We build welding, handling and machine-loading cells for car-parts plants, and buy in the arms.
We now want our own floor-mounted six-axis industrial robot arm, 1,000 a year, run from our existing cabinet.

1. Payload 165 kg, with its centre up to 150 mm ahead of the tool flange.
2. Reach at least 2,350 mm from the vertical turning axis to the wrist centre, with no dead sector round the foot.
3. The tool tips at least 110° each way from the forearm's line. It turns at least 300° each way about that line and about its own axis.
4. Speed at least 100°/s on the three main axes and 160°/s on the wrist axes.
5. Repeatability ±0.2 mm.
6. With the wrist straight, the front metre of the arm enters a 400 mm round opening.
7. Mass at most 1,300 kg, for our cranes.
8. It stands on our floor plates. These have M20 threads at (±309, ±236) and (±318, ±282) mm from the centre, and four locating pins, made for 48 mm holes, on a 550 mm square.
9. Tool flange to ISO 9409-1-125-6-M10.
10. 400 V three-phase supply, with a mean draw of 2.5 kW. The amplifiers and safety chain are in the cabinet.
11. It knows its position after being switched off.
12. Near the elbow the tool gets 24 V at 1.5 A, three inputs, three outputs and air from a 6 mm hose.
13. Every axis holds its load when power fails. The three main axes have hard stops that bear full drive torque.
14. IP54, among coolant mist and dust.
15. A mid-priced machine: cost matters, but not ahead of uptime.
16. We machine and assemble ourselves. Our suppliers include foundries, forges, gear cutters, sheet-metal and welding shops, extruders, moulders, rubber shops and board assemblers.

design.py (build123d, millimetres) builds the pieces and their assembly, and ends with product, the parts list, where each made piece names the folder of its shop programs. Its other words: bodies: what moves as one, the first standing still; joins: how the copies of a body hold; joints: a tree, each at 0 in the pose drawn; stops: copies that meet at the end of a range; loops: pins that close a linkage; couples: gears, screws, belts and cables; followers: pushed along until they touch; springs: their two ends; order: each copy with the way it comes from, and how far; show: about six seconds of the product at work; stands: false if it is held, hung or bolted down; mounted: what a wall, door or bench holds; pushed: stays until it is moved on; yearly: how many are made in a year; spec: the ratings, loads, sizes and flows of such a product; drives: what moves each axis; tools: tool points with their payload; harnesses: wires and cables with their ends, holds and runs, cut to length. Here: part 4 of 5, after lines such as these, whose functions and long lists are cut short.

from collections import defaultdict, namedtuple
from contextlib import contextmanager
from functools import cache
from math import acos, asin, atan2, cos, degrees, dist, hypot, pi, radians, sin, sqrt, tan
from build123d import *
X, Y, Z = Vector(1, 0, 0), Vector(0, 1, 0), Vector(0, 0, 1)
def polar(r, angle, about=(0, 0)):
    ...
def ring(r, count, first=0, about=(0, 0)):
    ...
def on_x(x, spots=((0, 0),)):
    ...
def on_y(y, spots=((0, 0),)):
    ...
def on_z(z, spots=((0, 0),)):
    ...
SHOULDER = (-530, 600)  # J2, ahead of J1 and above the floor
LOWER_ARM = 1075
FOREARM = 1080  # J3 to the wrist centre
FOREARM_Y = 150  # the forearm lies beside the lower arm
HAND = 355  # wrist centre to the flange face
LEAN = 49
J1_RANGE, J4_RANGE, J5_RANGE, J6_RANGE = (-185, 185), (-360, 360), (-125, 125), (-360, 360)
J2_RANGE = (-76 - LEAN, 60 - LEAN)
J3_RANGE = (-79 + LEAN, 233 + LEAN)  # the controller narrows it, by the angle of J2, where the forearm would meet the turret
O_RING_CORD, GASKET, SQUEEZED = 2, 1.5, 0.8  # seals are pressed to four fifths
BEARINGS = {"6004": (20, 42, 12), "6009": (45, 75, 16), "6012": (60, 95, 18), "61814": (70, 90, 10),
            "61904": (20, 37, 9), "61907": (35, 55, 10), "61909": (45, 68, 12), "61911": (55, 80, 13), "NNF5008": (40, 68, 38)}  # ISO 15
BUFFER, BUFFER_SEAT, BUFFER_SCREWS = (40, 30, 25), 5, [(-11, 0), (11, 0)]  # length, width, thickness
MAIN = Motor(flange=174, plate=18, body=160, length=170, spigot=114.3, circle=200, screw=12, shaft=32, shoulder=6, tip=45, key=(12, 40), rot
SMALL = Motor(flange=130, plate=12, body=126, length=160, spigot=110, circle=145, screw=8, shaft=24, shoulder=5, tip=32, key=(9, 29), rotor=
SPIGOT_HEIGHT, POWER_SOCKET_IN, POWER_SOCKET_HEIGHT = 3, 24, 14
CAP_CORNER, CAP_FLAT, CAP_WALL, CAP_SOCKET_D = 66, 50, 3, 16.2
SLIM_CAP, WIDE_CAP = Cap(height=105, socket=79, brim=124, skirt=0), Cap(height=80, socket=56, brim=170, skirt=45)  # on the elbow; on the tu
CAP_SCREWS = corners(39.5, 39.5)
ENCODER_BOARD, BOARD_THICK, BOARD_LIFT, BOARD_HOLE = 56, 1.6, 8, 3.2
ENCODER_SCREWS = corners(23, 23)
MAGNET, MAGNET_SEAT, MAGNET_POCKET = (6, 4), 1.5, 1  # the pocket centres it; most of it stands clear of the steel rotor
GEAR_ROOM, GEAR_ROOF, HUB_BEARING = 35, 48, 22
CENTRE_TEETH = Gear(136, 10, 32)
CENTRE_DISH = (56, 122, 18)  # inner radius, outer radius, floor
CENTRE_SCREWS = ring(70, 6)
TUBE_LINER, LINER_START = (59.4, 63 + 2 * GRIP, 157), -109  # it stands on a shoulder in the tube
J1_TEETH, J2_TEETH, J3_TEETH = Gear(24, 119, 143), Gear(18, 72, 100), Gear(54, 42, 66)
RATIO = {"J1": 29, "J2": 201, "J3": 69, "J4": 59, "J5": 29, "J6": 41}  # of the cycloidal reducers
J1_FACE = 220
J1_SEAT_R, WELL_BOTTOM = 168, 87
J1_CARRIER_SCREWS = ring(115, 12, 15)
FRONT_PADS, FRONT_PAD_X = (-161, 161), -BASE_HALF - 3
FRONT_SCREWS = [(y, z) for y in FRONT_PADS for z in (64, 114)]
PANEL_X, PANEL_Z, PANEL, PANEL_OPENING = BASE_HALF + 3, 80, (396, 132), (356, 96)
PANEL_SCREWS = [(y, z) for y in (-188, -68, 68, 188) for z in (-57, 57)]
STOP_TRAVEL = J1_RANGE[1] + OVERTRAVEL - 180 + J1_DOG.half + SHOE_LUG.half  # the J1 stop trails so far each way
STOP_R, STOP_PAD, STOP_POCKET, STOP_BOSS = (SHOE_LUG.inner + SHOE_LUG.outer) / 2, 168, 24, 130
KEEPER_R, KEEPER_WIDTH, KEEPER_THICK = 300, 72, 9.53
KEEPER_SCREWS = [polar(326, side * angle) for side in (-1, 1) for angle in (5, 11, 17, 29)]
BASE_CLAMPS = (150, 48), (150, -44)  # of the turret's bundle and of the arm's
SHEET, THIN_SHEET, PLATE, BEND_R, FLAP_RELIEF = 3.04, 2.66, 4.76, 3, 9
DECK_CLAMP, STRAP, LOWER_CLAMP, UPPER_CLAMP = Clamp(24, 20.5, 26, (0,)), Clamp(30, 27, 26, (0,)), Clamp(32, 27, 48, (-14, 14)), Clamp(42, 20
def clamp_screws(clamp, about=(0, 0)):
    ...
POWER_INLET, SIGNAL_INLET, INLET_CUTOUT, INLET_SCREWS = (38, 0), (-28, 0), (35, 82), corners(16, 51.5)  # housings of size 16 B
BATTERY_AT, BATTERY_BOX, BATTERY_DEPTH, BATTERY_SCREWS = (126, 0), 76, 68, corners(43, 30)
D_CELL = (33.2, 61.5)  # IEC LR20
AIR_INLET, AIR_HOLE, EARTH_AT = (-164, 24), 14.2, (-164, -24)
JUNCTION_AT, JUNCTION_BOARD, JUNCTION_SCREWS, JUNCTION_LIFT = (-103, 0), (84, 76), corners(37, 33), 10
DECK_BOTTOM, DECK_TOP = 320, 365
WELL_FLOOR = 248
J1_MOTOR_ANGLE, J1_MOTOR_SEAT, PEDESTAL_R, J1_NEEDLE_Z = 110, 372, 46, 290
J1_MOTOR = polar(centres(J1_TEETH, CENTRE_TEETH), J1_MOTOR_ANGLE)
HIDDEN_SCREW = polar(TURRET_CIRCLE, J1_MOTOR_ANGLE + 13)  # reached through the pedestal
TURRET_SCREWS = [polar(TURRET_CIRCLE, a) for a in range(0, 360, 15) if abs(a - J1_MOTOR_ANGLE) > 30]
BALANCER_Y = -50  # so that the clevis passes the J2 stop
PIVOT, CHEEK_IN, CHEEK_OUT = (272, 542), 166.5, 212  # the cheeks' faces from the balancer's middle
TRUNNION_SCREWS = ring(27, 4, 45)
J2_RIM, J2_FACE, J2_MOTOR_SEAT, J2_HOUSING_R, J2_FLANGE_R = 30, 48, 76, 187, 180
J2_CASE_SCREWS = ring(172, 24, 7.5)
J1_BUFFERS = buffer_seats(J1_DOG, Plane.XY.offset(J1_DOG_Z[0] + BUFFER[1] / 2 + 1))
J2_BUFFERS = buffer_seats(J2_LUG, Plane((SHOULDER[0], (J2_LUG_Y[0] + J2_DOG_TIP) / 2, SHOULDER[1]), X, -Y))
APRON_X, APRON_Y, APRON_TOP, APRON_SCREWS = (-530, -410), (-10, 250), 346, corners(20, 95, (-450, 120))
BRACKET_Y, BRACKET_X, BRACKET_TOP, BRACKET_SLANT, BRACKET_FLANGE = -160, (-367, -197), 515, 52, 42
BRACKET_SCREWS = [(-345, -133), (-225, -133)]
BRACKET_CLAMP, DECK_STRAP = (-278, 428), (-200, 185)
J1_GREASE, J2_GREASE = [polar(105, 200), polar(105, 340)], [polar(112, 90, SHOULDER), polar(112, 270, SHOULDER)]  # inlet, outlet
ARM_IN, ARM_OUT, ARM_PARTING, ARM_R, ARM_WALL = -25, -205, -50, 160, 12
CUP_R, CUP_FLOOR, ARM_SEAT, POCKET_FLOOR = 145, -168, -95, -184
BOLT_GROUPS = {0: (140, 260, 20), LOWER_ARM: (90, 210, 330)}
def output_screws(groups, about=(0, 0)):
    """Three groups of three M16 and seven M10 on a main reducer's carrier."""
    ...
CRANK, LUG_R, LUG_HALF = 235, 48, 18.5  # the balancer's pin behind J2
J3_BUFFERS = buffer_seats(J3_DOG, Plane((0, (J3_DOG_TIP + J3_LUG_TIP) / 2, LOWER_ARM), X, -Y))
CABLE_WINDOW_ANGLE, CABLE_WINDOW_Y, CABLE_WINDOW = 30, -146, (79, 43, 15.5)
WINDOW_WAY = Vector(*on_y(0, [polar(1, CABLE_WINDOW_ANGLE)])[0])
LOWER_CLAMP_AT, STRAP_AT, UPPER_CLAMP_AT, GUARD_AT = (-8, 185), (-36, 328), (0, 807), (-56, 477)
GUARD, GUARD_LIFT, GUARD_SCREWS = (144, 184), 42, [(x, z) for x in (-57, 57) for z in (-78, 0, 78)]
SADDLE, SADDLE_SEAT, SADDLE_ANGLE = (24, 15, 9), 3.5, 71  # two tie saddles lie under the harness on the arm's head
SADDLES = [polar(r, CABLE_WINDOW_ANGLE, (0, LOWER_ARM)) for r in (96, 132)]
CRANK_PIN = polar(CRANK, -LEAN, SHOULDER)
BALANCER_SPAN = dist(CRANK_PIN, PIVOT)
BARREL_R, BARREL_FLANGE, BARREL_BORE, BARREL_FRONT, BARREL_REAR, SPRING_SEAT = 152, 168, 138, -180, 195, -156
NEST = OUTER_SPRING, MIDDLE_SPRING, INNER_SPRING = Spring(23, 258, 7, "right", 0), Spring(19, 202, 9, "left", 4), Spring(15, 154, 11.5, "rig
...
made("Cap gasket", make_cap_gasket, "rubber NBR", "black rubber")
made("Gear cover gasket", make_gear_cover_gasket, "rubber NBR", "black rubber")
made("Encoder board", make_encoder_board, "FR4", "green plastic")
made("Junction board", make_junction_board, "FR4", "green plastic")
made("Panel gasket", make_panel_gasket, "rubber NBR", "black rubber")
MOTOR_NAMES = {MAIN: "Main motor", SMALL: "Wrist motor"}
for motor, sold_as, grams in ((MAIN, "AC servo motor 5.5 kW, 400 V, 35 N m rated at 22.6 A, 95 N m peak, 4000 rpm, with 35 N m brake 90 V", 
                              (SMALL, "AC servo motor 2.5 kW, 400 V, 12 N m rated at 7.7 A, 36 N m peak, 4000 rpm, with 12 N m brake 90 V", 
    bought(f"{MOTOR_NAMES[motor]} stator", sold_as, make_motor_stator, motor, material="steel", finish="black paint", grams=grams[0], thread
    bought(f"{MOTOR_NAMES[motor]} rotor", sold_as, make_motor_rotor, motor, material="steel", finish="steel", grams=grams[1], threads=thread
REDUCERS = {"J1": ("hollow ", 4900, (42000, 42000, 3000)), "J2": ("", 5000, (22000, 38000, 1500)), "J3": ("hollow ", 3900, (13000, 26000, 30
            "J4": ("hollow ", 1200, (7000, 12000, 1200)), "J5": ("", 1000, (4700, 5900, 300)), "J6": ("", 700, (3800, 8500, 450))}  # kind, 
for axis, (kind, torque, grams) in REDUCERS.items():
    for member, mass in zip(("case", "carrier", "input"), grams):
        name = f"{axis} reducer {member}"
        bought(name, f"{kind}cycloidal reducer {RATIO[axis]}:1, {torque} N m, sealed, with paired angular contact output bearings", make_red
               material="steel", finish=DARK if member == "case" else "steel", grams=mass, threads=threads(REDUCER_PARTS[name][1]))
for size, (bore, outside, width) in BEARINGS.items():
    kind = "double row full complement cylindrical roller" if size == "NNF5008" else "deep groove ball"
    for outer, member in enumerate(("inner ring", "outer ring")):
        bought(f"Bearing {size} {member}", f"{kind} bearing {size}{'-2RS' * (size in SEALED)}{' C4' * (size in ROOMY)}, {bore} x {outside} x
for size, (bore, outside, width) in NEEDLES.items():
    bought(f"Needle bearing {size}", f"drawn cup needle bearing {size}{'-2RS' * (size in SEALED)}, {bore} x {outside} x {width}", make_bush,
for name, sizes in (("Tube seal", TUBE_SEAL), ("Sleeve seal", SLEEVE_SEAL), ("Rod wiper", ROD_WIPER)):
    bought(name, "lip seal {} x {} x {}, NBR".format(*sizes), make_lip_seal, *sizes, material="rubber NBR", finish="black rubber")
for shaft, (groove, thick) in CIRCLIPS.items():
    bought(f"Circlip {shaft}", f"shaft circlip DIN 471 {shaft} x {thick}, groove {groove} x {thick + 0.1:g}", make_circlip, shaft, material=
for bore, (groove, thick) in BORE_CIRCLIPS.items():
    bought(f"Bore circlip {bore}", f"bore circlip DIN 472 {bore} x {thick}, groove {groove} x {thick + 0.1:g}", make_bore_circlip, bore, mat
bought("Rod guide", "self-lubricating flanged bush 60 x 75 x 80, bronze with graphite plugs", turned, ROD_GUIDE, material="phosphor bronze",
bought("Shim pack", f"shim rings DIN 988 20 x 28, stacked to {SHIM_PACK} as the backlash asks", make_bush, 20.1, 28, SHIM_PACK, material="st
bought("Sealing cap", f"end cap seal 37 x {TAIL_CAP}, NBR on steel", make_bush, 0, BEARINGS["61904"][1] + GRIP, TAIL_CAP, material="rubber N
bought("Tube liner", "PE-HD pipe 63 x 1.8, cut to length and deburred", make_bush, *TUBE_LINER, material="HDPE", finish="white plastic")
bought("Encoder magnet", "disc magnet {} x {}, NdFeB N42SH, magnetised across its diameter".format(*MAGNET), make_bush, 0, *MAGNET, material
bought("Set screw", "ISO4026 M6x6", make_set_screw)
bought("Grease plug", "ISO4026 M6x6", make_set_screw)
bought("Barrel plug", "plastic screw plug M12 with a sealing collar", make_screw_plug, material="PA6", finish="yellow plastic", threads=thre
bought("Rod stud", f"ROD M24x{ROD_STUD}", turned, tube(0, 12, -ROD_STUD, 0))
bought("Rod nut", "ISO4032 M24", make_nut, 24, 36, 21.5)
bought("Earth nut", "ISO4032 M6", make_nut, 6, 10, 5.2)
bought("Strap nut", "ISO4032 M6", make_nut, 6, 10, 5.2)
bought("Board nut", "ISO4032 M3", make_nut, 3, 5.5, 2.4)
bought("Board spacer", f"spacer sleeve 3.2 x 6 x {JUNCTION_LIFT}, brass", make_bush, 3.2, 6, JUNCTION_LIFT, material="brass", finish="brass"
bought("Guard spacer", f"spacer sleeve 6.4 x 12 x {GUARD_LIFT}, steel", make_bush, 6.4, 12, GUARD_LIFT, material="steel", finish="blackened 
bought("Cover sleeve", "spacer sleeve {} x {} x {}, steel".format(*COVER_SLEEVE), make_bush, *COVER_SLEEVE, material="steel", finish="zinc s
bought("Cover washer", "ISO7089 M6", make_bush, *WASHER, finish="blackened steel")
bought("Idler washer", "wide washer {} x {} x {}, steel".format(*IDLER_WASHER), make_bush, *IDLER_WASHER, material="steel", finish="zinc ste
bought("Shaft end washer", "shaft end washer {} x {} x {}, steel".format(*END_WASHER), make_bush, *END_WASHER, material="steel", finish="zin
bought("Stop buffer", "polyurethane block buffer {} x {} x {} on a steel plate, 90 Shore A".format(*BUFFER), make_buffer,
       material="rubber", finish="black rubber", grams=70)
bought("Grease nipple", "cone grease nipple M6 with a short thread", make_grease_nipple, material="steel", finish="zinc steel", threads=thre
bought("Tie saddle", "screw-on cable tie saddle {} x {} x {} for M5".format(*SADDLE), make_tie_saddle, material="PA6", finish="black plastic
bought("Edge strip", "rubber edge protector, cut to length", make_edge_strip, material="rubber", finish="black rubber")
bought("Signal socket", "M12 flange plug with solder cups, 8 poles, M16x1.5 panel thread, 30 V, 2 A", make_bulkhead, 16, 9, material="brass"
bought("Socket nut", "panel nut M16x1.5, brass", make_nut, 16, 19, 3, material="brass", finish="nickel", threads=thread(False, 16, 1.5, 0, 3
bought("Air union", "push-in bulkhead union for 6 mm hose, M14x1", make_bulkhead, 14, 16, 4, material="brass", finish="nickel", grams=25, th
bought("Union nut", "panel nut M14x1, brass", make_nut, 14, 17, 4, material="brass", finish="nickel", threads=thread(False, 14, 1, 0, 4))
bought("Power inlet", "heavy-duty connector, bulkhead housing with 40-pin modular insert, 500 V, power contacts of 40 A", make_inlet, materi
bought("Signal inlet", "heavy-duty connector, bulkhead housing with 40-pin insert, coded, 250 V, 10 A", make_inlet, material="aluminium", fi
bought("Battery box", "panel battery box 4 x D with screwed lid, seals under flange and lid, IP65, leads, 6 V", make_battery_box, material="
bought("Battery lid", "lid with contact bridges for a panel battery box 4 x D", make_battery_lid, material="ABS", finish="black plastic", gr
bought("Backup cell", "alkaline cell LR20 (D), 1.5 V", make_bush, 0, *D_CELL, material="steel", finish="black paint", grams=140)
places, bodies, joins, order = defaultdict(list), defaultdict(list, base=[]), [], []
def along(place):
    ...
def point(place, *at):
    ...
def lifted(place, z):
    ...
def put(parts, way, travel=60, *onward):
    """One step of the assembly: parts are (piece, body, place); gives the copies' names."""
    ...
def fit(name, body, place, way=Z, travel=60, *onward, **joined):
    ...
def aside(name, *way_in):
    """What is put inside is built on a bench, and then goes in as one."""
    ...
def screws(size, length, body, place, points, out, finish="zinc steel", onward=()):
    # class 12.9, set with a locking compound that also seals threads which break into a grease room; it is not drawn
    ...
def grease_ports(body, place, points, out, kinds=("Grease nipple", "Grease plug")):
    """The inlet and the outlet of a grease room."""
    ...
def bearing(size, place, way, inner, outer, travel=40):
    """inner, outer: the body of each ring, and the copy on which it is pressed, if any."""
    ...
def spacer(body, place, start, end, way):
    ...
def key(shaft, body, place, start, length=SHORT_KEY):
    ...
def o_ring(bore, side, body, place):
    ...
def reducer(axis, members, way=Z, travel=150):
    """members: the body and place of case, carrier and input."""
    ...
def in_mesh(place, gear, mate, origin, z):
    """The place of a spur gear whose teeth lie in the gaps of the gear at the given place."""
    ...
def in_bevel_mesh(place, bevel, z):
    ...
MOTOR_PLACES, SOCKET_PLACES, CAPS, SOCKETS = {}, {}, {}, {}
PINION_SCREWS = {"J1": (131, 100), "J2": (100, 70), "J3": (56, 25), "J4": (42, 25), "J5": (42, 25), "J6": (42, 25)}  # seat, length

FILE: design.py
def servo(axis, motor, body, shaft, socket_way, travel, *onward):
    """A motor with its encoder and pinion; shaft is the rotor's place."""
    rotor, forward = f"{axis} rotor", along(shaft)
    stator = MOTOR_PLACES[axis] = frame(shaft.position, forward, socket_way)
    rear = stator * frame((0, 0, -motor.length), -Z)
    cap = lifted(rear, SQUEEZED * GASKET)
    cap_name, cap_size = ("Wide encoder cap", WIDE_CAP) if body == "turret" else ("Encoder cap", SLIM_CAP)
    socket = SOCKET_PLACES[axis] = cap * cap_socket(cap_size)
    with aside(f"{axis} motor", -forward, travel, *onward):
        _, spindle = put([(f"{MOTOR_NAMES[motor]} stator", body, stator), (f"{MOTOR_NAMES[motor]} rotor", rotor, shaft)], forward)
        fit("Encoder magnet", rotor, lifted(rear, MAGNET_SEAT), -forward, 10, glue=spindle)
        fit("Encoder board", body, lifted(rear, BOARD_LIFT), -forward, 20)
        screws(3, 8, body, rear, on_z(BOARD_LIFT + BOARD_THICK, ENCODER_SCREWS), Z)
        fit("Cap gasket", body, rear, -forward, 20)
        with aside(f"{axis} cap", -forward, 40):
            CAPS[axis] = fit(cap_name, body, cap)
            SOCKETS[axis] = fit("Signal socket", body, socket, along(socket), 15)
            fit("Socket nut", body, lifted(socket, -CAP_WALL - 3), -along(socket), 10)
        screws(4, 12, body, cap, on_z(CAP_WALL + 1, CAP_SCREWS), Z)
        o_ring(MOTOR_O_RING, -1, body, stator)
        key(motor.shaft, rotor, shaft, motor.key[0], motor.key[1] - motor.key[0])
        fit(f"{axis} pinion", rotor, shaft, forward, 50)
        screws(8, PINION_SCREWS[axis][1], rotor, shaft, on_z(PINION_SCREWS[axis][0]), Z)
    screws(motor.screw, 35 if motor is MAIN else 25, body, stator, on_z(-motor.plate, ring(motor.circle / 2, 4, 45)), -Z)


def hollow_reducer(axis, case, carrier, way, travel):
    with aside(f"{axis} reducer", way, travel):
        reducer(axis, [case, carrier, (f"{axis} input", case[1])])
        pipe = fit("Cable tube", carrier[0], case[1], -along(case[1]), 170, press=f"{axis} reducer carrier-1")
        fit("Tube liner", carrier[0], lifted(case[1], LINER_START), along(case[1]), 170, press=pipe)


def centre_gear(axis, place, carrier):
    with aside(f"{axis} centre gear", along(place), 60):
        gear = fit("Centre gear", f"{axis} input", place)
        bearing("61814", lifted(place, HUB_BEARING), along(place), (carrier,), (f"{axis} input", gear))
    screws(8, 16, f"{axis} input", place, on_z(CENTRE_DISH[2], CENTRE_SCREWS), Z)


def buffers(body, place, seats):
    for seat in seats:
        fit("Stop buffer", body, place * seat, along(place * seat), 10)
        screws(6, 16, body, place * seat, on_z(BUFFER_SEAT, BUFFER_SCREWS), Z, "blackened steel")


def cross_shaft(body, place, keys):
    shaft = fit("Cross shaft", body, place)
    bearing("6004", lifted(place, CROSS_BEARING), Y, (body, shaft), ("fork",))
    for start in keys:
        key(20, body, place, start)
    return shaft


def shimmed_mitre_gear(body, place):
    """The teeth's thrust seats it on its shims, which set the backlash."""
    fit("Shim pack", body, lifted(place, MITRE_BACK), -along(place), 30)
    key(20, body, place, CROSS_KEYS[0])
    fit("Mitre gear", body, place, -along(place), 30)
    seat = place * frame((0, -16, MITRE_SCREW), -Y)
    fit("Set screw", body, seat, along(seat), 9)


def input_gear(name, body, place, nose):
    """A screw draws the gear against the shoulder of a reducer's input, so that no press loads its bearings."""
    front = place * frame((0, 0, nose), -Z)
    fit(name, body, place, -along(place), 40)
    fit("Shaft end washer", body, front, along(front), 10)
    screws(6, 16, body, front, on_z(END_WASHER[2]), Z)


def cable_clamp(name, clamp, body, place, *onward):
    fit(name, body, place, along(place), 20 if onward else 45, *onward)
    screws(6, 12, body, place, on_z(THIN_SHEET, clamp_screws(clamp)), Z, onward=onward)


HERE = Location()
ARM = Pos(SHOULDER[0], 0, SHOULDER[1]) * Rot(0, LEAN, 0)
ELBOW = Pos(point(ARM, 0, 0, LOWER_ARM))
FORE = ELBOW * frame((0, FOREARM_Y, 0), -X)
WRIST = lifted(FORE, FOREARM)
AHEAD = along(FORE)
BALANCER = frame((PIVOT[0], BALANCER_Y, PIVOT[1]), Z) * Rot(0, degrees(atan2(PIVOT[0] - CRANK_PIN[0], PIVOT[1] - CRANK_PIN[1])), 0)
CLEVIS = lifted(BALANCER, -BALANCER_SPAN)
REARWARD = along(BALANCER)
BACK_PANEL = frame((PANEL_X + SQUEEZED * GASKET, 0, PANEL_Z), X, Y)
JUNCTION = BACK_PANEL * frame((*JUNCTION_AT, -JUNCTION_LIFT), -Z)
CLAMP_PLACES = {**{name: frame((*spot, WELL_BOTTOM), -Z, Y) for name, spot in zip(("base left", "base right"), BASE_CLAMPS)}, "deck": Pos(*DECK_STRAP, DECK_TOP),
                "turret": frame((BRACKET_CLAMP[0], BRACKET_Y, BRACKET_CLAMP[1]), -Y, Z),
                **{name: ARM * frame((x, ARM_OUT, z), -Y) for name, (x, z) in (("lower", LOWER_CLAMP_AT), ("strap", STRAP_AT), ("upper", UPPER_CLAMP_AT), ("guard", GUARD_AT))}}

# base and J1
J1 = Pos(0, 0, J1_FACE)
fit("Base", "base", HERE)
screws(8, 16, "base", HERE, on_x(FRONT_PAD_X, FRONT_SCREWS), -X)
fit("Stop shoe", "J1 stop", Pos(0, 0, STOP_PAD - STOP_POCKET), Z, 40)
fit("Stop keeper", "base", Pos(0, 0, STOP_PAD), Z, 90)
screws(8, 30, "base", HERE, on_z(STOP_PAD + KEEPER_THICK, KEEPER_SCREWS), Z, "blackened steel")
hollow_reducer("J1", ("turret", J1), ("base", J1), Z, 150)
screws(16, 100, "base", J1, on_z(-29, J1_CARRIER_SCREWS), Z)
centre_gear("J1", J1, "base")
with aside("turret", Z, 100):
    fit("Turret", "turret", HERE)
    fit("Tube seal", "turret", lifted(J1, GEAR_ROOM), -Z, press="Turret-1")
    buffers("turret", HERE, J1_BUFFERS + J2_BUFFERS)
    fit("Shoulder apron", "turret", HERE, -Z)
    screws(6, 16, "turret", HERE, on_z(DECK_BOTTOM - SHEET, APRON_SCREWS), -Z)
screws(12, 45, "turret", HERE, on_z(WELL_FLOOR - 2, [*TURRET_SCREWS, HIDDEN_SCREW]), Z)
fit("Needle bearing HK5520", "turret", Pos(*J1_MOTOR, J1_NEEDLE_Z), Z, 100, press="Turret-1")
grease_ports("turret", HERE, on_z(J1_FACE + GEAR_ROOF, J1_GREASE), Z)
servo("J1", MAIN, "turret", in_mesh(J1, CENTRE_TEETH, J1_TEETH, (*J1_MOTOR, J1_MOTOR_SEAT), -Z), -X, 160)

# J2 and the lower arm
J2 = frame((SHOULDER[0], J2_FACE, SHOULDER[1]), Y)
with aside("J2 reducer", -Y, 60):
    reducer("J2", [("turret", J2), ("lower arm", ARM * frame((0, J2_FACE, 0), Y)), ("J2 rotor", J2)])
fit("Shoulder ring", "turret", lifted(J2, J2_RIM - RING_THICK - J2_FACE), -Y, 140)
screws(10, 45, "turret", J2, on_z(J2_RIM - RING_THICK - J2_FACE, J2_CASE_SCREWS), -Z)
with aside("lower arm", -Y, 90):
    fit("Lower arm", "lower arm", ARM)
    bearing("NNF5008", ARM * frame((CRANK, BALANCER_Y - BEARINGS["NNF5008"][2] / 2, 0), Y), Y, ("rod",), ("lower arm", "Lower arm-1"))
    fit("Edge strip", "lower arm", ARM, along(ARM * frame((0, 0, 0), WINDOW_WAY, Y)), 40, glue="Lower arm-1")
    buffers("lower arm", ARM, J3_BUFFERS)
for size, spots in output_screws(BOLT_GROUPS[0]).items():
    screws(size, 110, "lower arm", ARM, on_y(POCKET_FLOOR + 2, spots), -Y)
grease_ports("turret", HERE, on_y(J2_MOTOR_SEAT, J2_GREASE), Y)
servo("J2", MAIN, "turret", frame((SHOULDER[0], J2_MOTOR_SEAT, SHOULDER[1]), -Y), X, 220)

# balancer: of more than 8000 N m it leaves J2 at most 5090 to hold, with the load 150 ahead of the flange. It is closed in a press, and pinned or changed with the lower arm upright,
# while jacking screws in the end cover's threads hold the disc; the steps show it at the drawn stroke
with aside("balancer", Vector(0.8, 0, 0.6), 400):
    fit("Balancer barrel", "balancer", BALANCER)
    for side in (-1, 1):
        fit("Needle bearing HK4020", "balancer", BALANCER * frame((0, side * (TRUNNION_FACE - 20), 0), Y * side), Y * side, 30, press="Balancer barrel-1")
    with aside("front plate", -REARWARD, 100):
        fit("Balancer front plate", "balancer", BALANCER)
        fit("Rod guide", "balancer", lifted(BALANCER, PLATE_HUB), REARWARD, 100, press="Balancer front plate-1")
        fit("Rod wiper", "balancer", BALANCER * frame((0, 0, PLATE_FACE + 7), -Z), -REARWARD, press="Balancer front plate-1")
    screws(16, 35, "balancer", BALANCER, on_z(PLATE_FACE + PLATE_SINK, FRONT_PLATE_SCREWS), -Z, "blackened steel")
    with aside("rod", -REARWARD, 560):
        fit("Balancer rod", "rod", lifted(CLEVIS, ROD_START))
        fit("Rod stud", "rod", lifted(CLEVIS, ROD_START + 40), -REARWARD, 45)
        fit("Rod stud", "rod", lifted(BALANCER, ROD_END + ROD_STUD - 40), REARWARD, 45)
        fit("Rod clevis", "rod", CLEVIS, -REARWARD, 80)
    SPRINGS = [fit(f"{name} spring", "balancer", lifted(BALANCER, SPRING_SEAT + spring.step), REARWARD, 500) for name, spring in zip(("Outer", "Middle", "Inner"), NEST)]
    fit("Spring disc", "rod", lifted(BALANCER, DISC_Z), REARWARD, 70)
    fit("Rod nut", "rod", lifted(BALANCER, DISC_Z + 18), REARWARD, 30)
    fit("Balancer bell", "balancer", BALANCER, REARWARD, 140)
    screws(8, 25, "balancer", BALANCER, on_z(203, BELL_SCREWS), Z)
    fit("Balancer end cover", "balancer", lifted(BALANCER, BELL_END), REARWARD, 20)
    for name, z in (("Cover sleeve", BELL_END), ("Cover washer", BELL_END + END_COVER_FLANGE)):
        put([(name, "balancer", BALANCER * Pos(spot)) for spot in on_z(z, END_COVER_SCREWS)], REARWARD, 10)
    screws(6, 12, "balancer", BALANCER, on_z(BELL_END + END_COVER_FLANGE + WASHER[2], END_COVER_SCREWS), Z, "blackened steel")
for side in (-1, 1):
    seat = frame((PIVOT[0], BALANCER_Y + side * CHEEK_OUT, PIVOT[1]), Y * side)
    fit("Trunnion pin", "turret", seat, Y * side, 70)
    screws(6, 16, "turret", seat, on_z(4, TRUNNION_SCREWS), Z)
fit("Crank pin", "rod", CLEVIS * frame((0, -CLEVIS_HALF, 0), Y), -Y, 90)
fit("Circlip 40", "rod", CLEVIS * frame((0, CRANK_GROOVE - CLEVIS_HALF, 0), Y), Y, 10, snap="Crank pin-1")
put([("Barrel plug", "balancer", BALANCER * frame(spot, LIFT_WAY)) for spot in LIFT_THREADS], along(BALANCER * frame((0, 0, 0), LIFT_WAY)), 20)

# J3 and the elbow
J3 = ELBOW * frame((0, J3_FACE, 0), Y)
with aside("elbow", Y, 100):
    hollow_reducer("J3", ("forearm", J3), ("lower arm", ARM * frame((0, J3_FACE, LOWER_ARM), Y)), Y, 100)
    centre_gear("J3", J3, "lower arm")
    with aside("elbow housing", Y, 70):
        fit("Elbow housing", "forearm", ELBOW)
        fit("Tube seal", "forearm", lifted(J3, GEAR_ROOM), -Y, press="Elbow housing-1")
    screws(10, 40, "forearm", ELBOW, on_y(J3_FACE - 22, J3_CASE_SCREWS), -Y, "blackened steel")
for size, spots in output_screws(BOLT_GROUPS[LOWER_ARM], (0, LOWER_ARM)).items():
    screws(size, 110, "lower arm", ARM, on_y(POCKET_FLOOR + 2, spots), -Y)
for ports in (on_y(J3_FACE + GEAR_ROOF, J3_GREASE), on_y(DRUM_END, GEARBOX_GREASE)):
    grease_ports("forearm", ELBOW, ports, Y)
servo("J3", MAIN, "forearm", in_mesh(J3, CENTRE_TEETH, J3_TEETH, point(ELBOW, J3_MOTOR[0], J3_MOTOR_SEAT, J3_MOTOR[1]), -Y), X, 68, (X - Z) * 150)

# forearm with three concentric shafts
o_ring(NOSE_PILOT, -1, "forearm", lifted(FORE, NOSE_FACE))
with aside("shafts", AHEAD, 200):
    fit("Bearing carrier", "forearm", FORE)
    for axis, size, z, outer in (("J4", "6012", SNOUT, "forearm"), ("J5", "61909", WHEEL_TEETH["J4"].start, "J4 shaft"), ("J6", "61904", WHEEL_TEETH["J5"].start, "J5 shaft")):
        body = f"{axis} shaft"
        with aside(body, -AHEAD, 950):
            shaft = fit(body, body, FORE)
            if axis == "J6":
                bearing(size, lifted(FORE, z), -AHEAD, (body, shaft), (outer,), 50)
            key(SHAFTS[axis].d, body, FORE, SHAFTS[axis].keys[0])
            gear = fit(f"{axis} gear", body, FORE, -AHEAD, press=shaft)
            if axis == "J6":
                bearing(size, lifted(FORE, TAIL_BEARING), -AHEAD, (body, shaft), ("forearm",))
            else:
                bearing(size, lifted(FORE, z), AHEAD, (body, gear), (outer,), 830)
    for axis, shaft in SHAFTS.items():
        key(shaft.d, f"{axis} shaft", FORE, shaft.keys[1])
screws(8, 30, "forearm", FORE, on_z(FOREARM_ROOT - 9, CARRIER_SCREWS), Z)
fit("Bore circlip 37", "forearm", lifted(FORE, TAIL_CIRCLIP), -AHEAD, 20, snap="Elbow housing-1")
fit("Sealing cap", "forearm", lifted(FORE, -MOTOR_WALL), -AHEAD, 20, press="Elbow housing-1")
fit("Forearm", "forearm", FORE, AHEAD, 820)
fit("Clamp ring", "forearm", lifted(FORE, ROOT_LEDGE), AHEAD, 700)
screws(12, 60, "forearm", FORE, on_z(ROOT_LEDGE + CLAMP_RING[2], FOREARM_SCREWS), Z, onward=[AHEAD * 550])

# the harness is laid on its brackets and clamped; the wrist motors then go in over it
SADDLE_PLACES = [ARM * frame(spot, -Y) * Rot(0, 0, SADDLE_ANGLE) for spot in on_y(ARM_OUT, SADDLES)]
put([("Tie saddle", "lower arm", place) for place in SADDLE_PLACES], -Y, 20)
screws(5, 12, "lower arm", ARM, on_y(ARM_OUT - SADDLE_SEAT, SADDLES), -Y)
fit("Cable bracket", "turret", HERE, Z, 20, Y * -35, X * 70 + Z * 100, Y * -250)
screws(6, 16, "turret", HERE, on_z(DECK_TOP + SHEET, BRACKET_SCREWS), Z, onward=[X * 160, Z * 200, Y * -250])
fit("Elbow bracket", "forearm", ELBOW, Y, 300)
screws(6, 16, "forearm", ELBOW, on_y(SHELF_FACE + SHEET, SHELF_SCREWS), Y)
for name, nut, height, spot in (("Signal socket", "Socket nut", 3, TOOL_SOCKET), ("Air union", "Union nut", 4, TOOL_AIR)):
    fit(name, "forearm", ELBOW * frame((SHELF_END, *spot), X), X, 20)
    fit(nut, "forearm", ELBOW * frame((SHELF_END - SHEET - height, *spot), X), -X, 16)
cable_clamp("Deck cable clamp", DECK_CLAMP, "base", CLAMP_PLACES["base left"], X * 240)
cable_clamp("Lower cable clamp", LOWER_CLAMP, "base", CLAMP_PLACES["base right"], X * 240)
cable_clamp("Deck cable clamp", DECK_CLAMP, "turret", CLAMP_PLACES["deck"])
cable_clamp("Cable strap", STRAP, "turret", CLAMP_PLACES["turret"])
put([("Strap nut", "turret", CLAMP_PLACES["turret"] * frame((*spot, -SHEET), -Z)) for spot in clamp_screws(STRAP)], Y, 8, X * 130, Z * 130, Y * -250)
cable_clamp("Lower cable clamp", LOWER_CLAMP, "lower arm", CLAMP_PLACES["lower"])
cable_clamp("Cable strap", STRAP, "lower arm", CLAMP_PLACES["strap"])
cable_clamp("Upper cable clamp", UPPER_CLAMP, "lower arm", CLAMP_PLACES["upper"])
put([("Guard spacer", "lower arm", CLAMP_PLACES["guard"] * Pos(*spot)) for spot in GUARD_SCREWS], -Y, 20)
fit("Guard plate", "lower arm", lifted(CLAMP_PLACES["guard"], GUARD_LIFT), -Y, 20)
screws(6, 55, "lower arm", CLAMP_PLACES["guard"], on_z(GUARD_LIFT + SHEET, GUARD_SCREWS), Z)
for axis, *way_in in (("J4", Y, 200), ("J5", -Z, 200), ("J6", Y, 60, Y * 250)):
    servo(axis, SMALL, "forearm", in_mesh(FORE, WHEEL_TEETH[axis], PINION_TEETH[axis], point(ELBOW, MOTOR_WALL, *WRIST_MOTORS[axis]), AHEAD), *way_in)

# J4 and the wrist body
J4 = lifted(FORE, J4_FACE)
INTO_WRIST = WRIST * frame((0, 0, 0), -Z)
with aside("J4 reducer", AHEAD, 300):
    reducer("J4", [("forearm", J4), ("wrist", J4), ("J4 shaft", J4)])
screws(8, 30, "forearm", J4, on_z(16, J4_CASE_SCREWS), Z)
with aside("wrist body", AHEAD, 200):
    fit("Wrist body", "wrist", WRIST)
    fit("Needle bearing HK5020", "wrist", lifted(INTO_WRIST, PINION_NEEDLE[0]), -AHEAD, 80, press="Wrist body-1")
    with aside("bevel pinion", AHEAD, 130, Y * 120):
        fit("Bevel pinion", "J5 shaft", INTO_WRIST)
        with aside("mitre shaft", AHEAD, 120):
            shaft = fit("Mitre shaft", "J6 shaft", INTO_WRIST)
            bearing("61904", lifted(INTO_WRIST, MITRE_BEARINGS[1]), AHEAD, ("J6 shaft", shaft), ("J5 shaft",), 100)
            spacer("J6 shaft", INTO_WRIST, MITRE_BEARINGS[0] + BEARINGS["61904"][2], MITRE_BEARINGS[1], AHEAD)
            bearing("61904", lifted(INTO_WRIST, MITRE_BEARINGS[0]), AHEAD, ("J6 shaft", shaft), ("J5 shaft",), 50)
        fit("Bore circlip 37", "J5 shaft", lifted(INTO_WRIST, MITRE_CIRCLIP), AHEAD, 40, snap="Bevel pinion-1")
        spacer("J6 shaft", INTO_WRIST, MITRE_BACK + SHIM_PACK, MITRE_BEARINGS[0], AHEAD)
        shimmed_mitre_gear("J6 shaft", INTO_WRIST)
    bearing("6009", lifted(INTO_WRIST, PINION_BEARING[0]), -AHEAD, ("J5 shaft", "Bevel pinion-1"), ("wrist",), 45)
    fit("Circlip 45", "J5 shaft", lifted(INTO_WRIST, PINION_GROOVE), -AHEAD, 12, snap="Bevel pinion-1")
    o_ring(NECK_PILOT, 1, "wrist", lifted(WRIST, NECK_FACE))
for side in (-1, 1):
    screws(8, 35, "wrist", WRIST, on_z(NECK_SEAT, [p for p in J4_OUTPUT_SCREWS if p[1] * side > 0]), Z, onward=[Y * side * 150])

# J5: the reducer in one cover, the J6 cross drive in the other
NEAR, FAR = WRIST * frame((0, 0, 0), -Y), WRIST * frame((0, 0, 0), Y, -X)
J5 = lifted(NEAR, J5_FACE)
J5_INPUT, CROSS = in_bevel_mesh(INTO_WRIST, J5_BEVEL_PINION, -Y), in_bevel_mesh(INTO_WRIST, MITRE, Y)
for face in (NEAR, FAR):
    o_ring(2 * DISC_BORE, -1, "wrist", lifted(face, DISC_HALF))
grease_ports("wrist", WRIST, on_x(1 - DISC_R), -X, ["Grease plug"])
with aside("drive cover", -Y, 60):
    fit("Wrist drive cover", "wrist", NEAR)
    with aside("J5 reducer", Y, 90):
        reducer("J5", [("wrist", J5), ("fork", J5), ("J5 input", lifted(J5_INPUT, J5_FACE))])
    screws(8, 25, "wrist", J5, on_z(-12, J5_CASE_SCREWS), -Z)
    key(20, "J5 input", J5_INPUT, J5_FACE + INPUT_KEYS["J5 reducer input"])
    input_gear("Bevel gear", "J5 input", J5_INPUT, BEVEL_WHEEL[0][1])
screws(8, 25, "wrist", NEAR, on_z(COVER_SEAT, COVER_SCREWS), Z)
with aside("idle cover", Y, 60):
    fit("Wrist idle cover", "wrist", FAR)
    with aside("cross gear", -Y, 30):
        gear = fit("Mitre gear", "cross shaft", CROSS)
        bearing("61907", lifted(FAR, 48), Y, ("cross shaft", gear), ("wrist",))
    bearing("61911", lifted(FAR, 79), Y, ("fork",), ("wrist", "Wrist idle cover-1"))
    fit("Sleeve seal", "wrist", lifted(FAR, COVER_TOP - SLEEVE_SEAL[2]), Y, 20, press="Wrist idle cover-1")
screws(8, 25, "wrist", FAR, on_z(COVER_SEAT, COVER_SCREWS), Z)

# the fork and J6
IDLE = in_mesh(CROSS, SPUR_TEETH, IDLER_TEETH, point(WRIST, 0, 0, IDLER_Z), Y)
SIDE = in_mesh(IDLE, IDLER_TEETH, SPUR_TEETH, point(WRIST, 0, 0, SIDE_Z), Y)
J6, J6_INPUT = lifted(WRIST, J6_FACE), in_bevel_mesh(SIDE, MITRE, AHEAD)
with aside("fork", AHEAD, 300):
    fit("Wrist fork", "fork", WRIST)
    fit("Idler pin", "fork", IDLE, Y, 45, press="Wrist fork-1")
fit("Output cap", "fork", NEAR, -Y, 50)
screws(8, 45, "fork", NEAR, on_z(OUTPUT_CAP_TOP - OUTPUT_POCKET[2], J5_OUTPUT_SCREWS), Z)
o_ring(SLEEVE_PILOT, -1, "fork", lifted(FAR, SLEEVE_SEAT))
with aside("fork sleeve", Y, 120):
    fit("Fork sleeve", "fork", FAR)
    with aside("cross shaft", -Y, 70):
        shaft = cross_shaft("cross shaft", CROSS, CROSS_KEYS)
    fit("Bore circlip 42", "fork", lifted(FAR, CROSS_CIRCLIP), -Y, 80, snap="Fork sleeve-1")
    fit("Spur gear", "cross shaft", CROSS, Y, 30, press=shaft)
screws(5, 12, "fork", FAR, on_z(GEAR_FLOOR, SLEEVE_SCREWS), Z)
bearing("6004", lifted(SIDE, SIDE_BEARING), Y, ("side shaft", "Cross shaft-2"), ("fork",), 90)
fit("Bore circlip 42", "fork", lifted(SIDE, SIDE_BEARING + BEARINGS["6004"][2]), Y, 70, snap="Wrist fork-1")
with aside("side shaft", Y, 120):
    shaft = cross_shaft("side shaft", SIDE, CROSS_KEYS[1:])
    fit("Spur gear", "side shaft", SIDE, Y, 30, press=shaft)
shimmed_mitre_gear("side shaft", SIDE)
with aside("idler", Y, 30):
    fit("Idler gear", "idler", IDLE)
    bearing("6004", lifted(IDLE, IDLER_TEETH.start), -Y, ("fork",), ("idler", "Idler gear-1"))
IDLER_TOP = lifted(IDLE, IDLER_TEETH.start + BEARINGS["6004"][2])
fit("Idler washer", "fork", IDLER_TOP, Y, 10)
screws(6, 12, "fork", IDLER_TOP, on_z(IDLER_WASHER[2]), Z)
GEAR_COVER = lifted(FAR, FORK_OUT + SQUEEZED * GASKET)

fit("Gear cover gasket", "fork", lifted(FAR, FORK_OUT), Y, 20)
fit("Gear cover", "fork", GEAR_COVER, Y, 20)
screws(6, 16, "fork", GEAR_COVER, on_z(PLATE, GEAR_COVER_SCREWS), Z)
grease_ports("fork", GEAR_COVER, on_z(PLATE, FORK_GREASE), Z)  # grease passes the open bearings to both bevel rooms
grease_ports("fork", WRIST * Pos(1, 0, 0), FORK_VENT[0].points, -X, ["Grease plug"])
with aside("J6 reducer", AHEAD, 60):
    reducer("J6", [("fork", J6), ("flange", J6), ("J6 input", lifted(J6_INPUT, J6_FACE - SIDE_Z))])
    key(20, "J6 input", J6_INPUT, J6_FACE - SIDE_Z + INPUT_KEYS["J6 reducer input"])
    input_gear("Mitre gear", "J6 input", J6_INPUT, MITRE_NOSE)
screws(8, 35, "fork", J6, on_z(17, J6_CASE_SCREWS), Z)
fit("Tool flange", "flange", WRIST, AHEAD, 30)
screws(8, 30, "flange", WRIST, on_z(HAND - 9, J6_OUTPUT_SCREWS), Z, "blackened steel")

# the connector panel
fit("Panel gasket", "base", lifted(BACK_PANEL, -SQUEEZED * GASKET), X, 20)
with aside("connector panel", X, 90):
    fit("Connector panel", "base", BACK_PANEL)
    for name, spot in (("Power inlet", POWER_INLET), ("Signal inlet", SIGNAL_INLET), ("Battery box", BATTERY_AT), ("Air union", AIR_INLET)):
        fit(name, "base", BACK_PANEL * Pos(*spot, PLATE), X, 75)
    screws(4, 10, "base", BACK_PANEL, on_z(PLATE + INLET_FLANGE, PANEL_THREADS[:8]) + on_z(PLATE + 4, PANEL_THREADS[8:]), Z)
    fit("Union nut", "base", BACK_PANEL * Pos(*AIR_INLET, -4), -X, 20)
    EARTH_STUD, = screws(6, 20, "base", BACK_PANEL, on_z(PLATE, [EARTH_AT]), Z)
    for depth in (0, 6.2):  # the earth wire's ring lies between the two nuts
        fit("Earth nut", "base", BACK_PANEL * frame((*EARTH_AT, -depth), -Z), -X, 20)
    screws(3, 20, "base", BACK_PANEL, on_z(PLATE, shifted(JUNCTION_SCREWS, JUNCTION_AT)), Z)
    put([("Board spacer", "base", JUNCTION * Pos(*spot, -JUNCTION_LIFT)) for spot in JUNCTION_SCREWS], -X, 20)
    fit("Junction board", "base", JUNCTION, -X, 20)
    put([("Board nut", "base", JUNCTION * Pos(*spot, BOARD_THICK)) for spot in JUNCTION_SCREWS], -X, 10)
screws(6, 16, "base", BACK_PANEL, on_z(PLATE, PANEL_SCREWS), Z)
BATTERY = BACK_PANEL * Pos(*BATTERY_AT, PLATE + 4)
put([("Backup cell", "base", BATTERY * Pos(*spot, -D_CELL[1])) for spot in CELL_SPOTS], X, 70)
fit("Battery lid", "base", BATTERY, X, 10)
screws(4, 12, "base", BATTERY, on_z(4, LID_SCREWS), Z)


# ================================================================ joints, gearing and drives
def balancer_at(j2):
    """The balancer's tilt and the rod's stroke at that angle of J2."""
    pin = polar(CRANK, -LEAN - j2, SHOULDER)
    slope = [degrees(atan2(PIVOT[1] - z, PIVOT[0] - x)) for x, z in (CRANK_PIN, pin)]
    return slope[0] - slope[1], BALANCER_SPAN - dist(pin, PIVOT)


TILT_RANGE, STROKE_RANGE = ((min(values) - 0.2, max(values) + 0.2) for values in zip(*map(balancer_at, range(J2_RANGE[0], J2_RANGE[1] + 1))))


def hinge(name, on, moves, place, axis, **more):
    return {"name": name, "type": "hinge", "on": on, "moves": moves, "at": place.position, "axis": axis, **more}


def couple(follows, drive, ratio, *between, **more):
    return {"follows": follows, "drive": drive, "ratio": ratio, "between": between, **more}


joints = [
    hinge("J1", "base", "turret", J1, Z, range=J1_RANGE),
    hinge("J2", "turret", "lower arm", J2, Y, range=J2_RANGE),
    hinge("J3", "lower arm", "forearm", J3, Y, range=J3_RANGE),
    hinge("J4", "forearm", "wrist", J4, AHEAD, range=J4_RANGE),
    hinge("J5", "wrist", "fork", WRIST, Y, range=J5_RANGE),
    hinge("J6", "fork", "flange", J6, AHEAD, range=J6_RANGE),
    hinge("balancer", "turret", "balancer", BALANCER, Y, range=TILT_RANGE),
    {"name": "rod", "type": "slide", "on": "balancer", "moves": "rod", "at": point(BALANCER, 0, 0, SPRING_SEAT), "axis": REARWARD, "range": STROKE_RANGE},
    hinge("J1 stop", "base", "J1 stop", Pos(0, 0, STOP_PAD), Z, range=(-STOP_TRAVEL, STOP_TRAVEL)),
    *[hinge(f"{axis} rotor", "turret" if axis < "J3" else "forearm", f"{axis} rotor", place, along(place)) for axis, place in MOTOR_PLACES.items()],
    *[hinge(body, on, body, place, axis) for body, on, place, axis in (
        ("J1 input", "turret", J1, Z), ("J3 input", "forearm", J3, Y), ("J4 shaft", "forearm", FORE, AHEAD), ("J5 shaft", "forearm", FORE, AHEAD),
        ("J6 shaft", "forearm", FORE, AHEAD), ("J5 input", "wrist", J5, Y), ("cross shaft", "fork", CROSS, Y), ("idler", "fork", IDLE, Y),
        ("side shaft", "fork", SIDE, Y), ("J6 input", "fork", J6, AHEAD))],
]
SPUR_RATIO = {"J1": CENTRE_TEETH.teeth / J1_TEETH.teeth, "J2": 1, "J3": CENTRE_TEETH.teeth / J3_TEETH.teeth,
              **{axis: WHEEL_TEETH[axis].teeth / PINION_TEETH[axis].teeth for axis in WHEEL_TEETH}}
BEVEL_RATIO = J5_BEVEL_WHEEL.teeth / J5_BEVEL_PINION.teeth
couples = [
    couple("J1 input", "J1", RATIO["J1"], "J1 reducer input-1", "J1 reducer carrier-1", unit=True),
    couple("J1 rotor", "J1 input", SPUR_RATIO["J1"], "J1 pinion-1", "Centre gear-1"),
    couple("J2 rotor", "J2", -RATIO["J2"], "J2 reducer input-1", "J2 reducer carrier-1", unit=True),
    couple("J3 input", "J3", RATIO["J3"], "J3 reducer input-1", "J3 reducer carrier-1", unit=True),
    couple("J3 rotor", "J3 input", SPUR_RATIO["J3"], "J3 pinion-1", "Centre gear-2"),
    couple("J4 shaft", "J4", -RATIO["J4"], "J4 reducer input-1", "J4 reducer carrier-1", unit=True),
    couple("J5 input", "J5", -RATIO["J5"], "J5 reducer input-1", "J5 reducer carrier-1", unit=True),
    couple("J5 shaft", "J5 input", -BEVEL_RATIO, "Bevel pinion-1", "Bevel gear-1"),
    couple("J6 input", "J6", -RATIO["J6"], "J6 reducer input-1", "J6 reducer carrier-1", unit=True),
    couple("side shaft", "J6 input", -1, "Mitre gear-3", "Mitre gear-4"),
    couple("idler", "side shaft", -SPUR_TEETH.teeth / IDLER_TEETH.teeth, "Idler gear-1", "Spur gear-2"),
    couple("cross shaft", "idler", -IDLER_TEETH.teeth / SPUR_TEETH.teeth, "Spur gear-1", "Idler gear-1"),
    couple("J6 shaft", "cross shaft", 1, "Mitre gear-1", "Mitre gear-2"),
    *[couple(f"{axis} rotor", f"{axis} shaft", -SPUR_RATIO[axis], f"{axis} pinion-1", f"{axis} gear-1") for axis in WHEEL_TEETH],
]
SPEED = {"J1": 130, "J2": 115, "J3": 125, "J4": 180, "J5": 180, "J6": 260}
MOTOR_TORQUE, EFFICIENCY = {MAIN: (35, 95), SMALL: (12, 36)}, 0.8


def motor_of(axis):
    number = int(axis[1])
    motor = MAIN if number <= 3 else SMALL
    return motor, [f"{MOTOR_NAMES[motor]} {member}-{(number - 1) % 3 + 1}" for member in ("stator", "rotor")]


def drive(axis):
    """Rated by the motor through its gearing, or by the reducer if that bears less."""
    motor, copies = motor_of(axis)
    gain = RATIO[axis] * SPUR_RATIO[axis] * (BEVEL_RATIO if axis == "J5" else 1) * EFFICIENCY
    rated, peak = (int(min(torque * gain, REDUCERS[axis][1] * share)) for torque, share in zip(MOTOR_TORQUE[motor], (1, 2.5)))
    # the J6 motor turns with J4 as well as with J5
    return {"joint": axis, "by": copies, "rated": rated, "peak": peak, "speed": SPEED[axis], "brake": True, **{"J5": {"with": "J4"}, "J6": {"with": "J5"}}.get(axis, {})}


# ================================================================ wiring
# The cabinet, which is left out, holds the mains breaker, six amplifiers with overload trips, the brake outputs, and the stop chain whose contactors cut them.
#   400 V three-phase, one amplifier an axis: power inlet -> M23 plug of each motor; at the axes' rated torques and 1.55 N m an amp,
#     22.6 A on J1, 20 A on J2, 18 A on J3 and 7.7 A on J4 to J6
#   90 V brakes, 0.4 A each, released only while the stop chain is closed: two more cores to the same plugs
#   5 V, 0.4 A, and one RS-485 pair an axis: signal inlet -> junction board, fused -> M12 plug on each encoder cap -> encoder board
#   3.3 V backup, under 1 mA: four D cells -> regulator on the junction board -> fifth core of each encoder cable -> its turn counter
#   screens: signal inlet and panel -> junction board -> sixth pin of each encoder plug -> encoder board -> motor frame
#   24 V, 1.5 A, with three inputs and three outputs for the tool: signal inlet -> junction board -> socket on the elbow
#   air for the tool, which has its own valves: union on the panel -> 6 mm hose in the harness -> union on the elbow
# Motor cores lie loose in greased sleeves, so that they bear the twist; J1 and J3 are clamped untwisted at the middle of their ranges.
def encoder_nets(axis=""):
    return ["+5V", "GND", f"{axis}A", f"{axis}B", "VBAT", "SHIELD"]


TOOL_NETS = ["TOOL24V", "TOOL0V", "RI1", "RI2", "RI3", "RO1", "RO2", "RO3"]
INLET_NETS = ["VIN", "GND", "VIN", "GND", *[net for axis in SPEED for net in encoder_nets(axis)[2:4]], *TOOL_NETS, "SHIELD", "SHIELD"]
COLOURS = ["red", "black", "white", "green", "yellow", "grey", "pink", "blue"]
MOTOR_CORES = [(6, 22.6), (6, 20), (6, 18), *3 * [(1.5, 7.7)]]  # mm2 and amps


def plug(copy, kind, mouth, **more):
    return {"on": copy, "by": kind, "at": mouth.position, "out": along(mouth), **more}


def behind(panel, copy, kind, face, depth, **more):
    """The wiring side of a panel socket."""
    return plug(panel, kind, face * frame((0, 0, -depth), -Z), drawn=copy, **more)


def clamped(copy, clamp, spot, way, aside=0):
    return {"by": copy, "at": point(CLAMP_PLACES[spot], aside, 0, clamp.height / 2), "along": way}


def led(place, *points):
    return [point(place, *p) for p in points]


def motor_ends(axis):
    motor, (stator, _) = motor_of(axis)
    angled = {"J4": (-Z, -Z), "J5": (X - Y * 0.4, X), "J6": (-Z, -Z)}.get(axis)
    power, signal = ({"exit": way.normalized(), "after": "Tool flange-1"} for way in angled) if angled else ({}, {})
    mouth = MOTOR_PLACES[axis] * frame((motor.body / 2 + POWER_SOCKET_HEIGHT, 0, POWER_SOCKET_IN - motor.length), X)
    return {f"{axis} power": plug(stator, "M23 6", mouth, keyed="axis labels", **power, **({"mm2": 6} if motor is MAIN else {})),
            f"{axis} encoder": plug(SOCKETS[axis], "M12 8", lifted(SOCKET_PLACES[axis], 14), keyed="axis labels", **signal)}


def motor_wires(axis):
    k = int(axis[1]) - 1
    area, amps = MOTOR_CORES[k]
    cores = [(f"{axis}U", area, "black", amps), (f"{axis}V", area, "brown", amps), ("PE", area, "green-yellow", 0), (f"{axis}W", area, "grey", amps),
             (f"{axis}BRAKE+", 0.5, "red", 0.4), (f"{axis}BRAKE-", 0.5, "blue", 0.4)]
    return [[net, f"power.{6 * k + pin}", f"{axis} power.{pin}", f"{mm2} mm2 flex 600 V {colour}", load] for pin, (net, mm2, colour, load) in enumerate(cores, 1)]


def encoder_cable(axis):
    k = int(axis[1]) - 1
    header, first = ("turret encoders", 6 * k) if k < 2 else ("arm encoders", 6 * (k - 2))
    return {"kind": "3x2x0.25 twisted pair screened robot cable", "d": 6, "from": header, "to": f"{axis} encoder",
            "cores": [[net, str(first + pin), str(pin), COLOURS[pin - 1], 0.06] for pin, net in enumerate(encoder_nets(axis), 1)]}


def round_elbow(side):
    """From a saddle round the rim of the arm's head, in at its window, and through the J3 tube."""
    inward = [(*polar(12 * side, CABLE_WINDOW_ANGLE - 90, polar(r, CABLE_WINDOW_ANGLE)), depth) for r, depth in ((150, -140), (85, -152), (25, -134), (-8, -80), (0, 50))]
    over_rim = [(125 + 11 * side, 118 - 6 * side, ARM_OUT - 20), (165 + 9 * side, 145 - 9 * side, ARM_OUT + 15), (172 + 7 * side, 120 - 10 * side, ARM_OUT + 60)]
    return led(ARM, *[(x, depth, LOWER_ARM + z) for x, z, depth in over_rim + inward])


def tied(copy, place, height):
    return {"tie": copy, "at": point(place, 0, 0, height), "along": place.x_axis.direction}


UP_ARM, PANEL_FACE = along(ARM), lifted(BACK_PANEL, PLATE)
arm_harness = {
    "name": "Arm",
    "after": "Union nut-1",
    "ends": {
        "power": behind("Connector panel-1", "Power inlet-1", "heavy-duty 40", PANEL_FACE * Pos(*POWER_INLET), 8, amps=40),
        "earth": {"on": EARTH_STUD, "by": "ring M6", "at": point(BACK_PANEL, *EARTH_AT, -5.2), "out": Z, "row": -X},
        "arm encoders": {"board": "Junction board-1", "ref": "J2"},
        "turret encoders": {"board": "Junction board-1", "ref": "J4"},
        "tool signals": {"board": "Junction board-1", "ref": "J3"},
        "air inlet": plug("Air union-2", "fitting", PANEL_FACE * frame((*AIR_INLET, -16), -Z)),
        **{name: end for axis in SPEED for name, end in motor_ends(axis).items()},
        "tool": behind("Elbow bracket-1", "Signal socket-4", "M12 8", ELBOW * frame((SHELF_END, *TOOL_SOCKET), X), 9),
        "air outlet": plug("Air union-1", "fitting", ELBOW * frame((SHELF_END - 16, *TOOL_AIR), -X)),
    },
    "holds": {
        "base left": clamped("Deck cable clamp-1", DECK_CLAMP, "base left", -X),
        "base right": clamped("Lower cable clamp-1", LOWER_CLAMP, "base right", -X),
        "deck": clamped("Deck cable clamp-2", DECK_CLAMP, "deck", Y),
        "turret": clamped("Cable strap-1", STRAP, "turret", -X),
        "lower": clamped("Lower cable clamp-2", LOWER_CLAMP, "lower", UP_ARM),
        "strap": clamped("Cable strap-2", STRAP, "strap", UP_ARM),
        "fork": {"at": point(CLAMP_PLACES["guard"], 10, 30, 16), "along": UP_ARM},
        **{f"{kind} {name}": hold for k, (kind, r) in enumerate((("signal", 9.5), ("power", 10.2))) for name, hold in (
            ("clamp", clamped("Upper cable clamp-1", UPPER_CLAMP, "upper", UP_ARM, (k - 0.5) * UPPER_CLAMP.width / 2)),
            ("saddle", tied(f"Tie saddle-{k + 1}", SADDLE_PLACES[k], SADDLE[2] + r)),
            ("tie", tied("Elbow bracket-1", ELBOW * Pos(*SHELF_TIES[k], SHELF_Z), SHEET + r)))},
    },
    "runs": [
        {"via": ["power", 240, (250, 70, 60), "base left"], "cover": "ties"}, {"via": ["power", 256, (265, 30, 40), "base right"], "cover": "ties"},
        {"via": ["turret encoders", 262, "base left"], "cover": "ties"}, {"via": ["arm encoders", 232, "base right"], "cover": "ties"},
        ["tool signals", 240, "base right"], ["air inlet", 266, "base right"], ["earth", 305, (315, -160, 85), "base right"],
        *[{"via": via, "cover": "sleeve"} for via in (
            ["base left", 765, (70, 36, 38), (0, 16, 110), (0, 16, 265), (-85, 20, 335), (-185, 75, 388), "deck"],
            ["base right", 855, (70, -32, 35), (0, -13, 110), (0, -13, 265), (10, -85, 350), (-80, -172, 400), "turret"],
            ["turret", 520, (-436, -215, 463), (-502, -228, 510), (-515, -230, 575), (-478, -224, 650), "lower"],
            ["lower", 147, "strap", 180, "fork"],
            ["fork", 313, "signal clamp", 331, "signal saddle", 712, *round_elbow(-1), point(ELBOW, 35, 100, -45), "signal tie"],
            ["fork", 316, "power clamp", 355, "power saddle", 752, *round_elbow(1), point(ELBOW, 35, 132, -45), "power tie"],
            ["deck", 335, (-225, 265, 430), (-285, 215, 495), "J1 power"], ["deck", 395, (-215, 290, 440), (-280, 245, 575), "J2 power"],
            ["power tie", 410, *led(ELBOW, (235, 175, -78), (310, 210, -130), (270, 229, -183)), "J3 power"],
            ["power tie", 460, *led(ELBOW, (200, 200, -100), (160, 330, -130), (112, 375, -40)), "J4 power"],
            ["power tie", 390, *led(ELBOW, (205, 165, -72), (275, 145, -35), (265, 75, -15), (195, 75, -25)), "J5 power"],
            ["power tie", 470, *led(ELBOW, (205, 190, -85), (205, 275, -150), (145, 340, -185)), "J6 power"])],
        ["deck", 375, (-200, 260, 440), (-225, 200, 590), "J1 encoder"], ["deck", 435, (-225, 300, 420), (-340, 320, 580), "J2 encoder"],
        ["signal tie", 410, *led(ELBOW, (235, 180, -70), (215, 300, -170)), "J3 encoder"],
        ["signal tie", 465, *led(ELBOW, (250, 180, -65), (250, 320, -40), (215, 345, 20)), "J4 encoder"],
        ["signal tie", 300, *led(ELBOW, (250, 90, -45), (310, 110, -10)), "J5 encoder"],
        ["signal tie", 375, *led(ELBOW, (240, 175, -80), (230, 270, -125)), "J6 encoder"],
        ["signal tie", 175, "tool"], ["signal tie", 163, "air outlet"],
    ],
    "wires": [*[wire for axis in SPEED for wire in motor_wires(axis)], ["PE", "power.37", "earth.1", "6 mm2 flex green-yellow"]],
    "cables": [
        *map(encoder_cable, SPEED),
        {"kind": "8x0.25 screened robot cable", "d": 6.8, "from": "tool signals", "to": "tool",
         "cores": [[net, str(pin), str(pin), COLOURS[pin - 1], 1.5 if pin < 3 else 0.2] for pin, net in enumerate(TOOL_NETS, 1)]},
        {"kind": "PU hose 6x4", "d": 6, "from": "air inlet", "to": "air outlet"},
    ],
}


def short_leads(name, ends, run, nets, size, amps, **more):
    """Single wires, pin to pin, between two ends a and b."""
    return {"name": name, "ends": dict(zip("ab", ends)), "runs": [{"via": ["a", *run, "b"], "cover": "twisted"}], **more,
            "wires": [[net, f"a.{pin}", f"b.{pin}", f"{size} {COLOURS[(pin - 1) % 8]}", amps] for pin, net in enumerate(nets, 1)]}


harnesses = [
    arm_harness,
    short_leads("Inlet leads", [{"board": "Junction board-1", "ref": "J1"}, behind("Connector panel-1", "Signal inlet-1", "heavy-duty 40", PANEL_FACE * Pos(*SIGNAL_INLET), 8, amps=10)],
                [70], INLET_NETS, "AWG24", 0.3, after="Board nut-4"),
    short_leads("Battery leads", [{"board": "Junction board-1", "ref": "BT1"}, plug("Battery box-1", "lead", BATTERY * frame((-BATTERY_BOX / 2, 30, -50), -X))],
                [195], ["CELLS", "GND"], "AWG24", 0.01, after="Board nut-4"),
    *[short_leads(f"{axis} encoder leads", [{"board": f"Encoder board-{axis[1]}", "ref": "J1"},
                                            behind(CAPS[axis], SOCKETS[axis], "M12 8", SOCKET_PLACES[axis], 9)],
                  [120], [a if a == b else f"{a}>{b}" for a, b in zip(encoder_nets(), encoder_nets(axis))], "AWG26", 0.06, after=f"Encoder board-{axis[1]}") for axis in SPEED],
]

if __name__ == "__main__":
    shape = {name: maker(*sizes) for name, (maker, *sizes) in makers.items()}

    assembly = Compound(children=[
        *[place * shape["Base"] for place in places["Base"]],  # Base
        *[place * shape["Turret"] for place in places["Turret"]],  # Turret
        *[place * shape["Lower arm"] for place in places["Lower arm"]],  # Lower arm
        *[place * shape["Elbow housing"] for place in places["Elbow housing"]],  # Elbow housing
        *[place * shape["Bearing carrier"] for place in places["Bearing carrier"]],  # Bearing carrier
        *[place * shape["Forearm"] for place in places["Forearm"]],  # Forearm
        *[place * shape["Wrist body"] for place in places["Wrist body"]],  # Wrist body
        *[place * shape["Wrist drive cover"] for place in places["Wrist drive cover"]],  # Wrist drive cover
        *[place * shape["Wrist idle cover"] for place in places["Wrist idle cover"]],  # Wrist idle cover
        *[place * shape["Wrist fork"] for place in places["Wrist fork"]],  # Wrist fork
        *[place * shape["Balancer barrel"] for place in places["Balancer barrel"]],  # Balancer barrel
        *[place * shape["Balancer front plate"] for place in places["Balancer front plate"]],  # Balancer front plate
        *[place * shape["Balancer bell"] for place in places["Balancer bell"]],  # Balancer bell
        *[place * shape["Balancer end cover"] for place in places["Balancer end cover"]],  # Balancer end cover
        *[place * shape["Outer spring"] for place in places["Outer spring"]],  # Outer spring
        *[place * shape["Middle spring"] for place in places["Middle spring"]],  # Middle spring
        *[place * shape["Inner spring"] for place in places["Inner spring"]],  # Inner spring
        *[place * shape["Balancer rod"] for place in places["Balancer rod"]],  # Balancer rod
        *[place * shape["Spring disc"] for place in places["Spring disc"]],  # Spring disc
        *[place * shape["Mitre shaft"] for place in places["Mitre shaft"]],  # Mitre shaft
        *[place * shape["Rod clevis"] for place in places["Rod clevis"]],  # Rod clevis
        *[place * shape["Crank pin"] for place in places["Crank pin"]],  # Crank pin
        *[place * shape["Trunnion pin"] for place in places["Trunnion pin"]],  # Trunnion pin
        *[place * shape["Shoulder ring"] for place in places["Shoulder ring"]],  # Shoulder ring
        *[place * shape["Cable tube"] for place in places["Cable tube"]],  # Cable tube
        *[place * shape["Centre gear"] for place in places["Centre gear"]],  # Centre gear
        *[place * shape["J1 pinion"] for place in places["J1 pinion"]],  # J1 pinion
        *[place * shape["J2 pinion"] for place in places["J2 pinion"]],  # J2 pinion
        *[place * shape["J3 pinion"] for place in places["J3 pinion"]],  # J3 pinion
        *[place * shape["J4 pinion"] for place in places["J4 pinion"]],  # J4 pinion
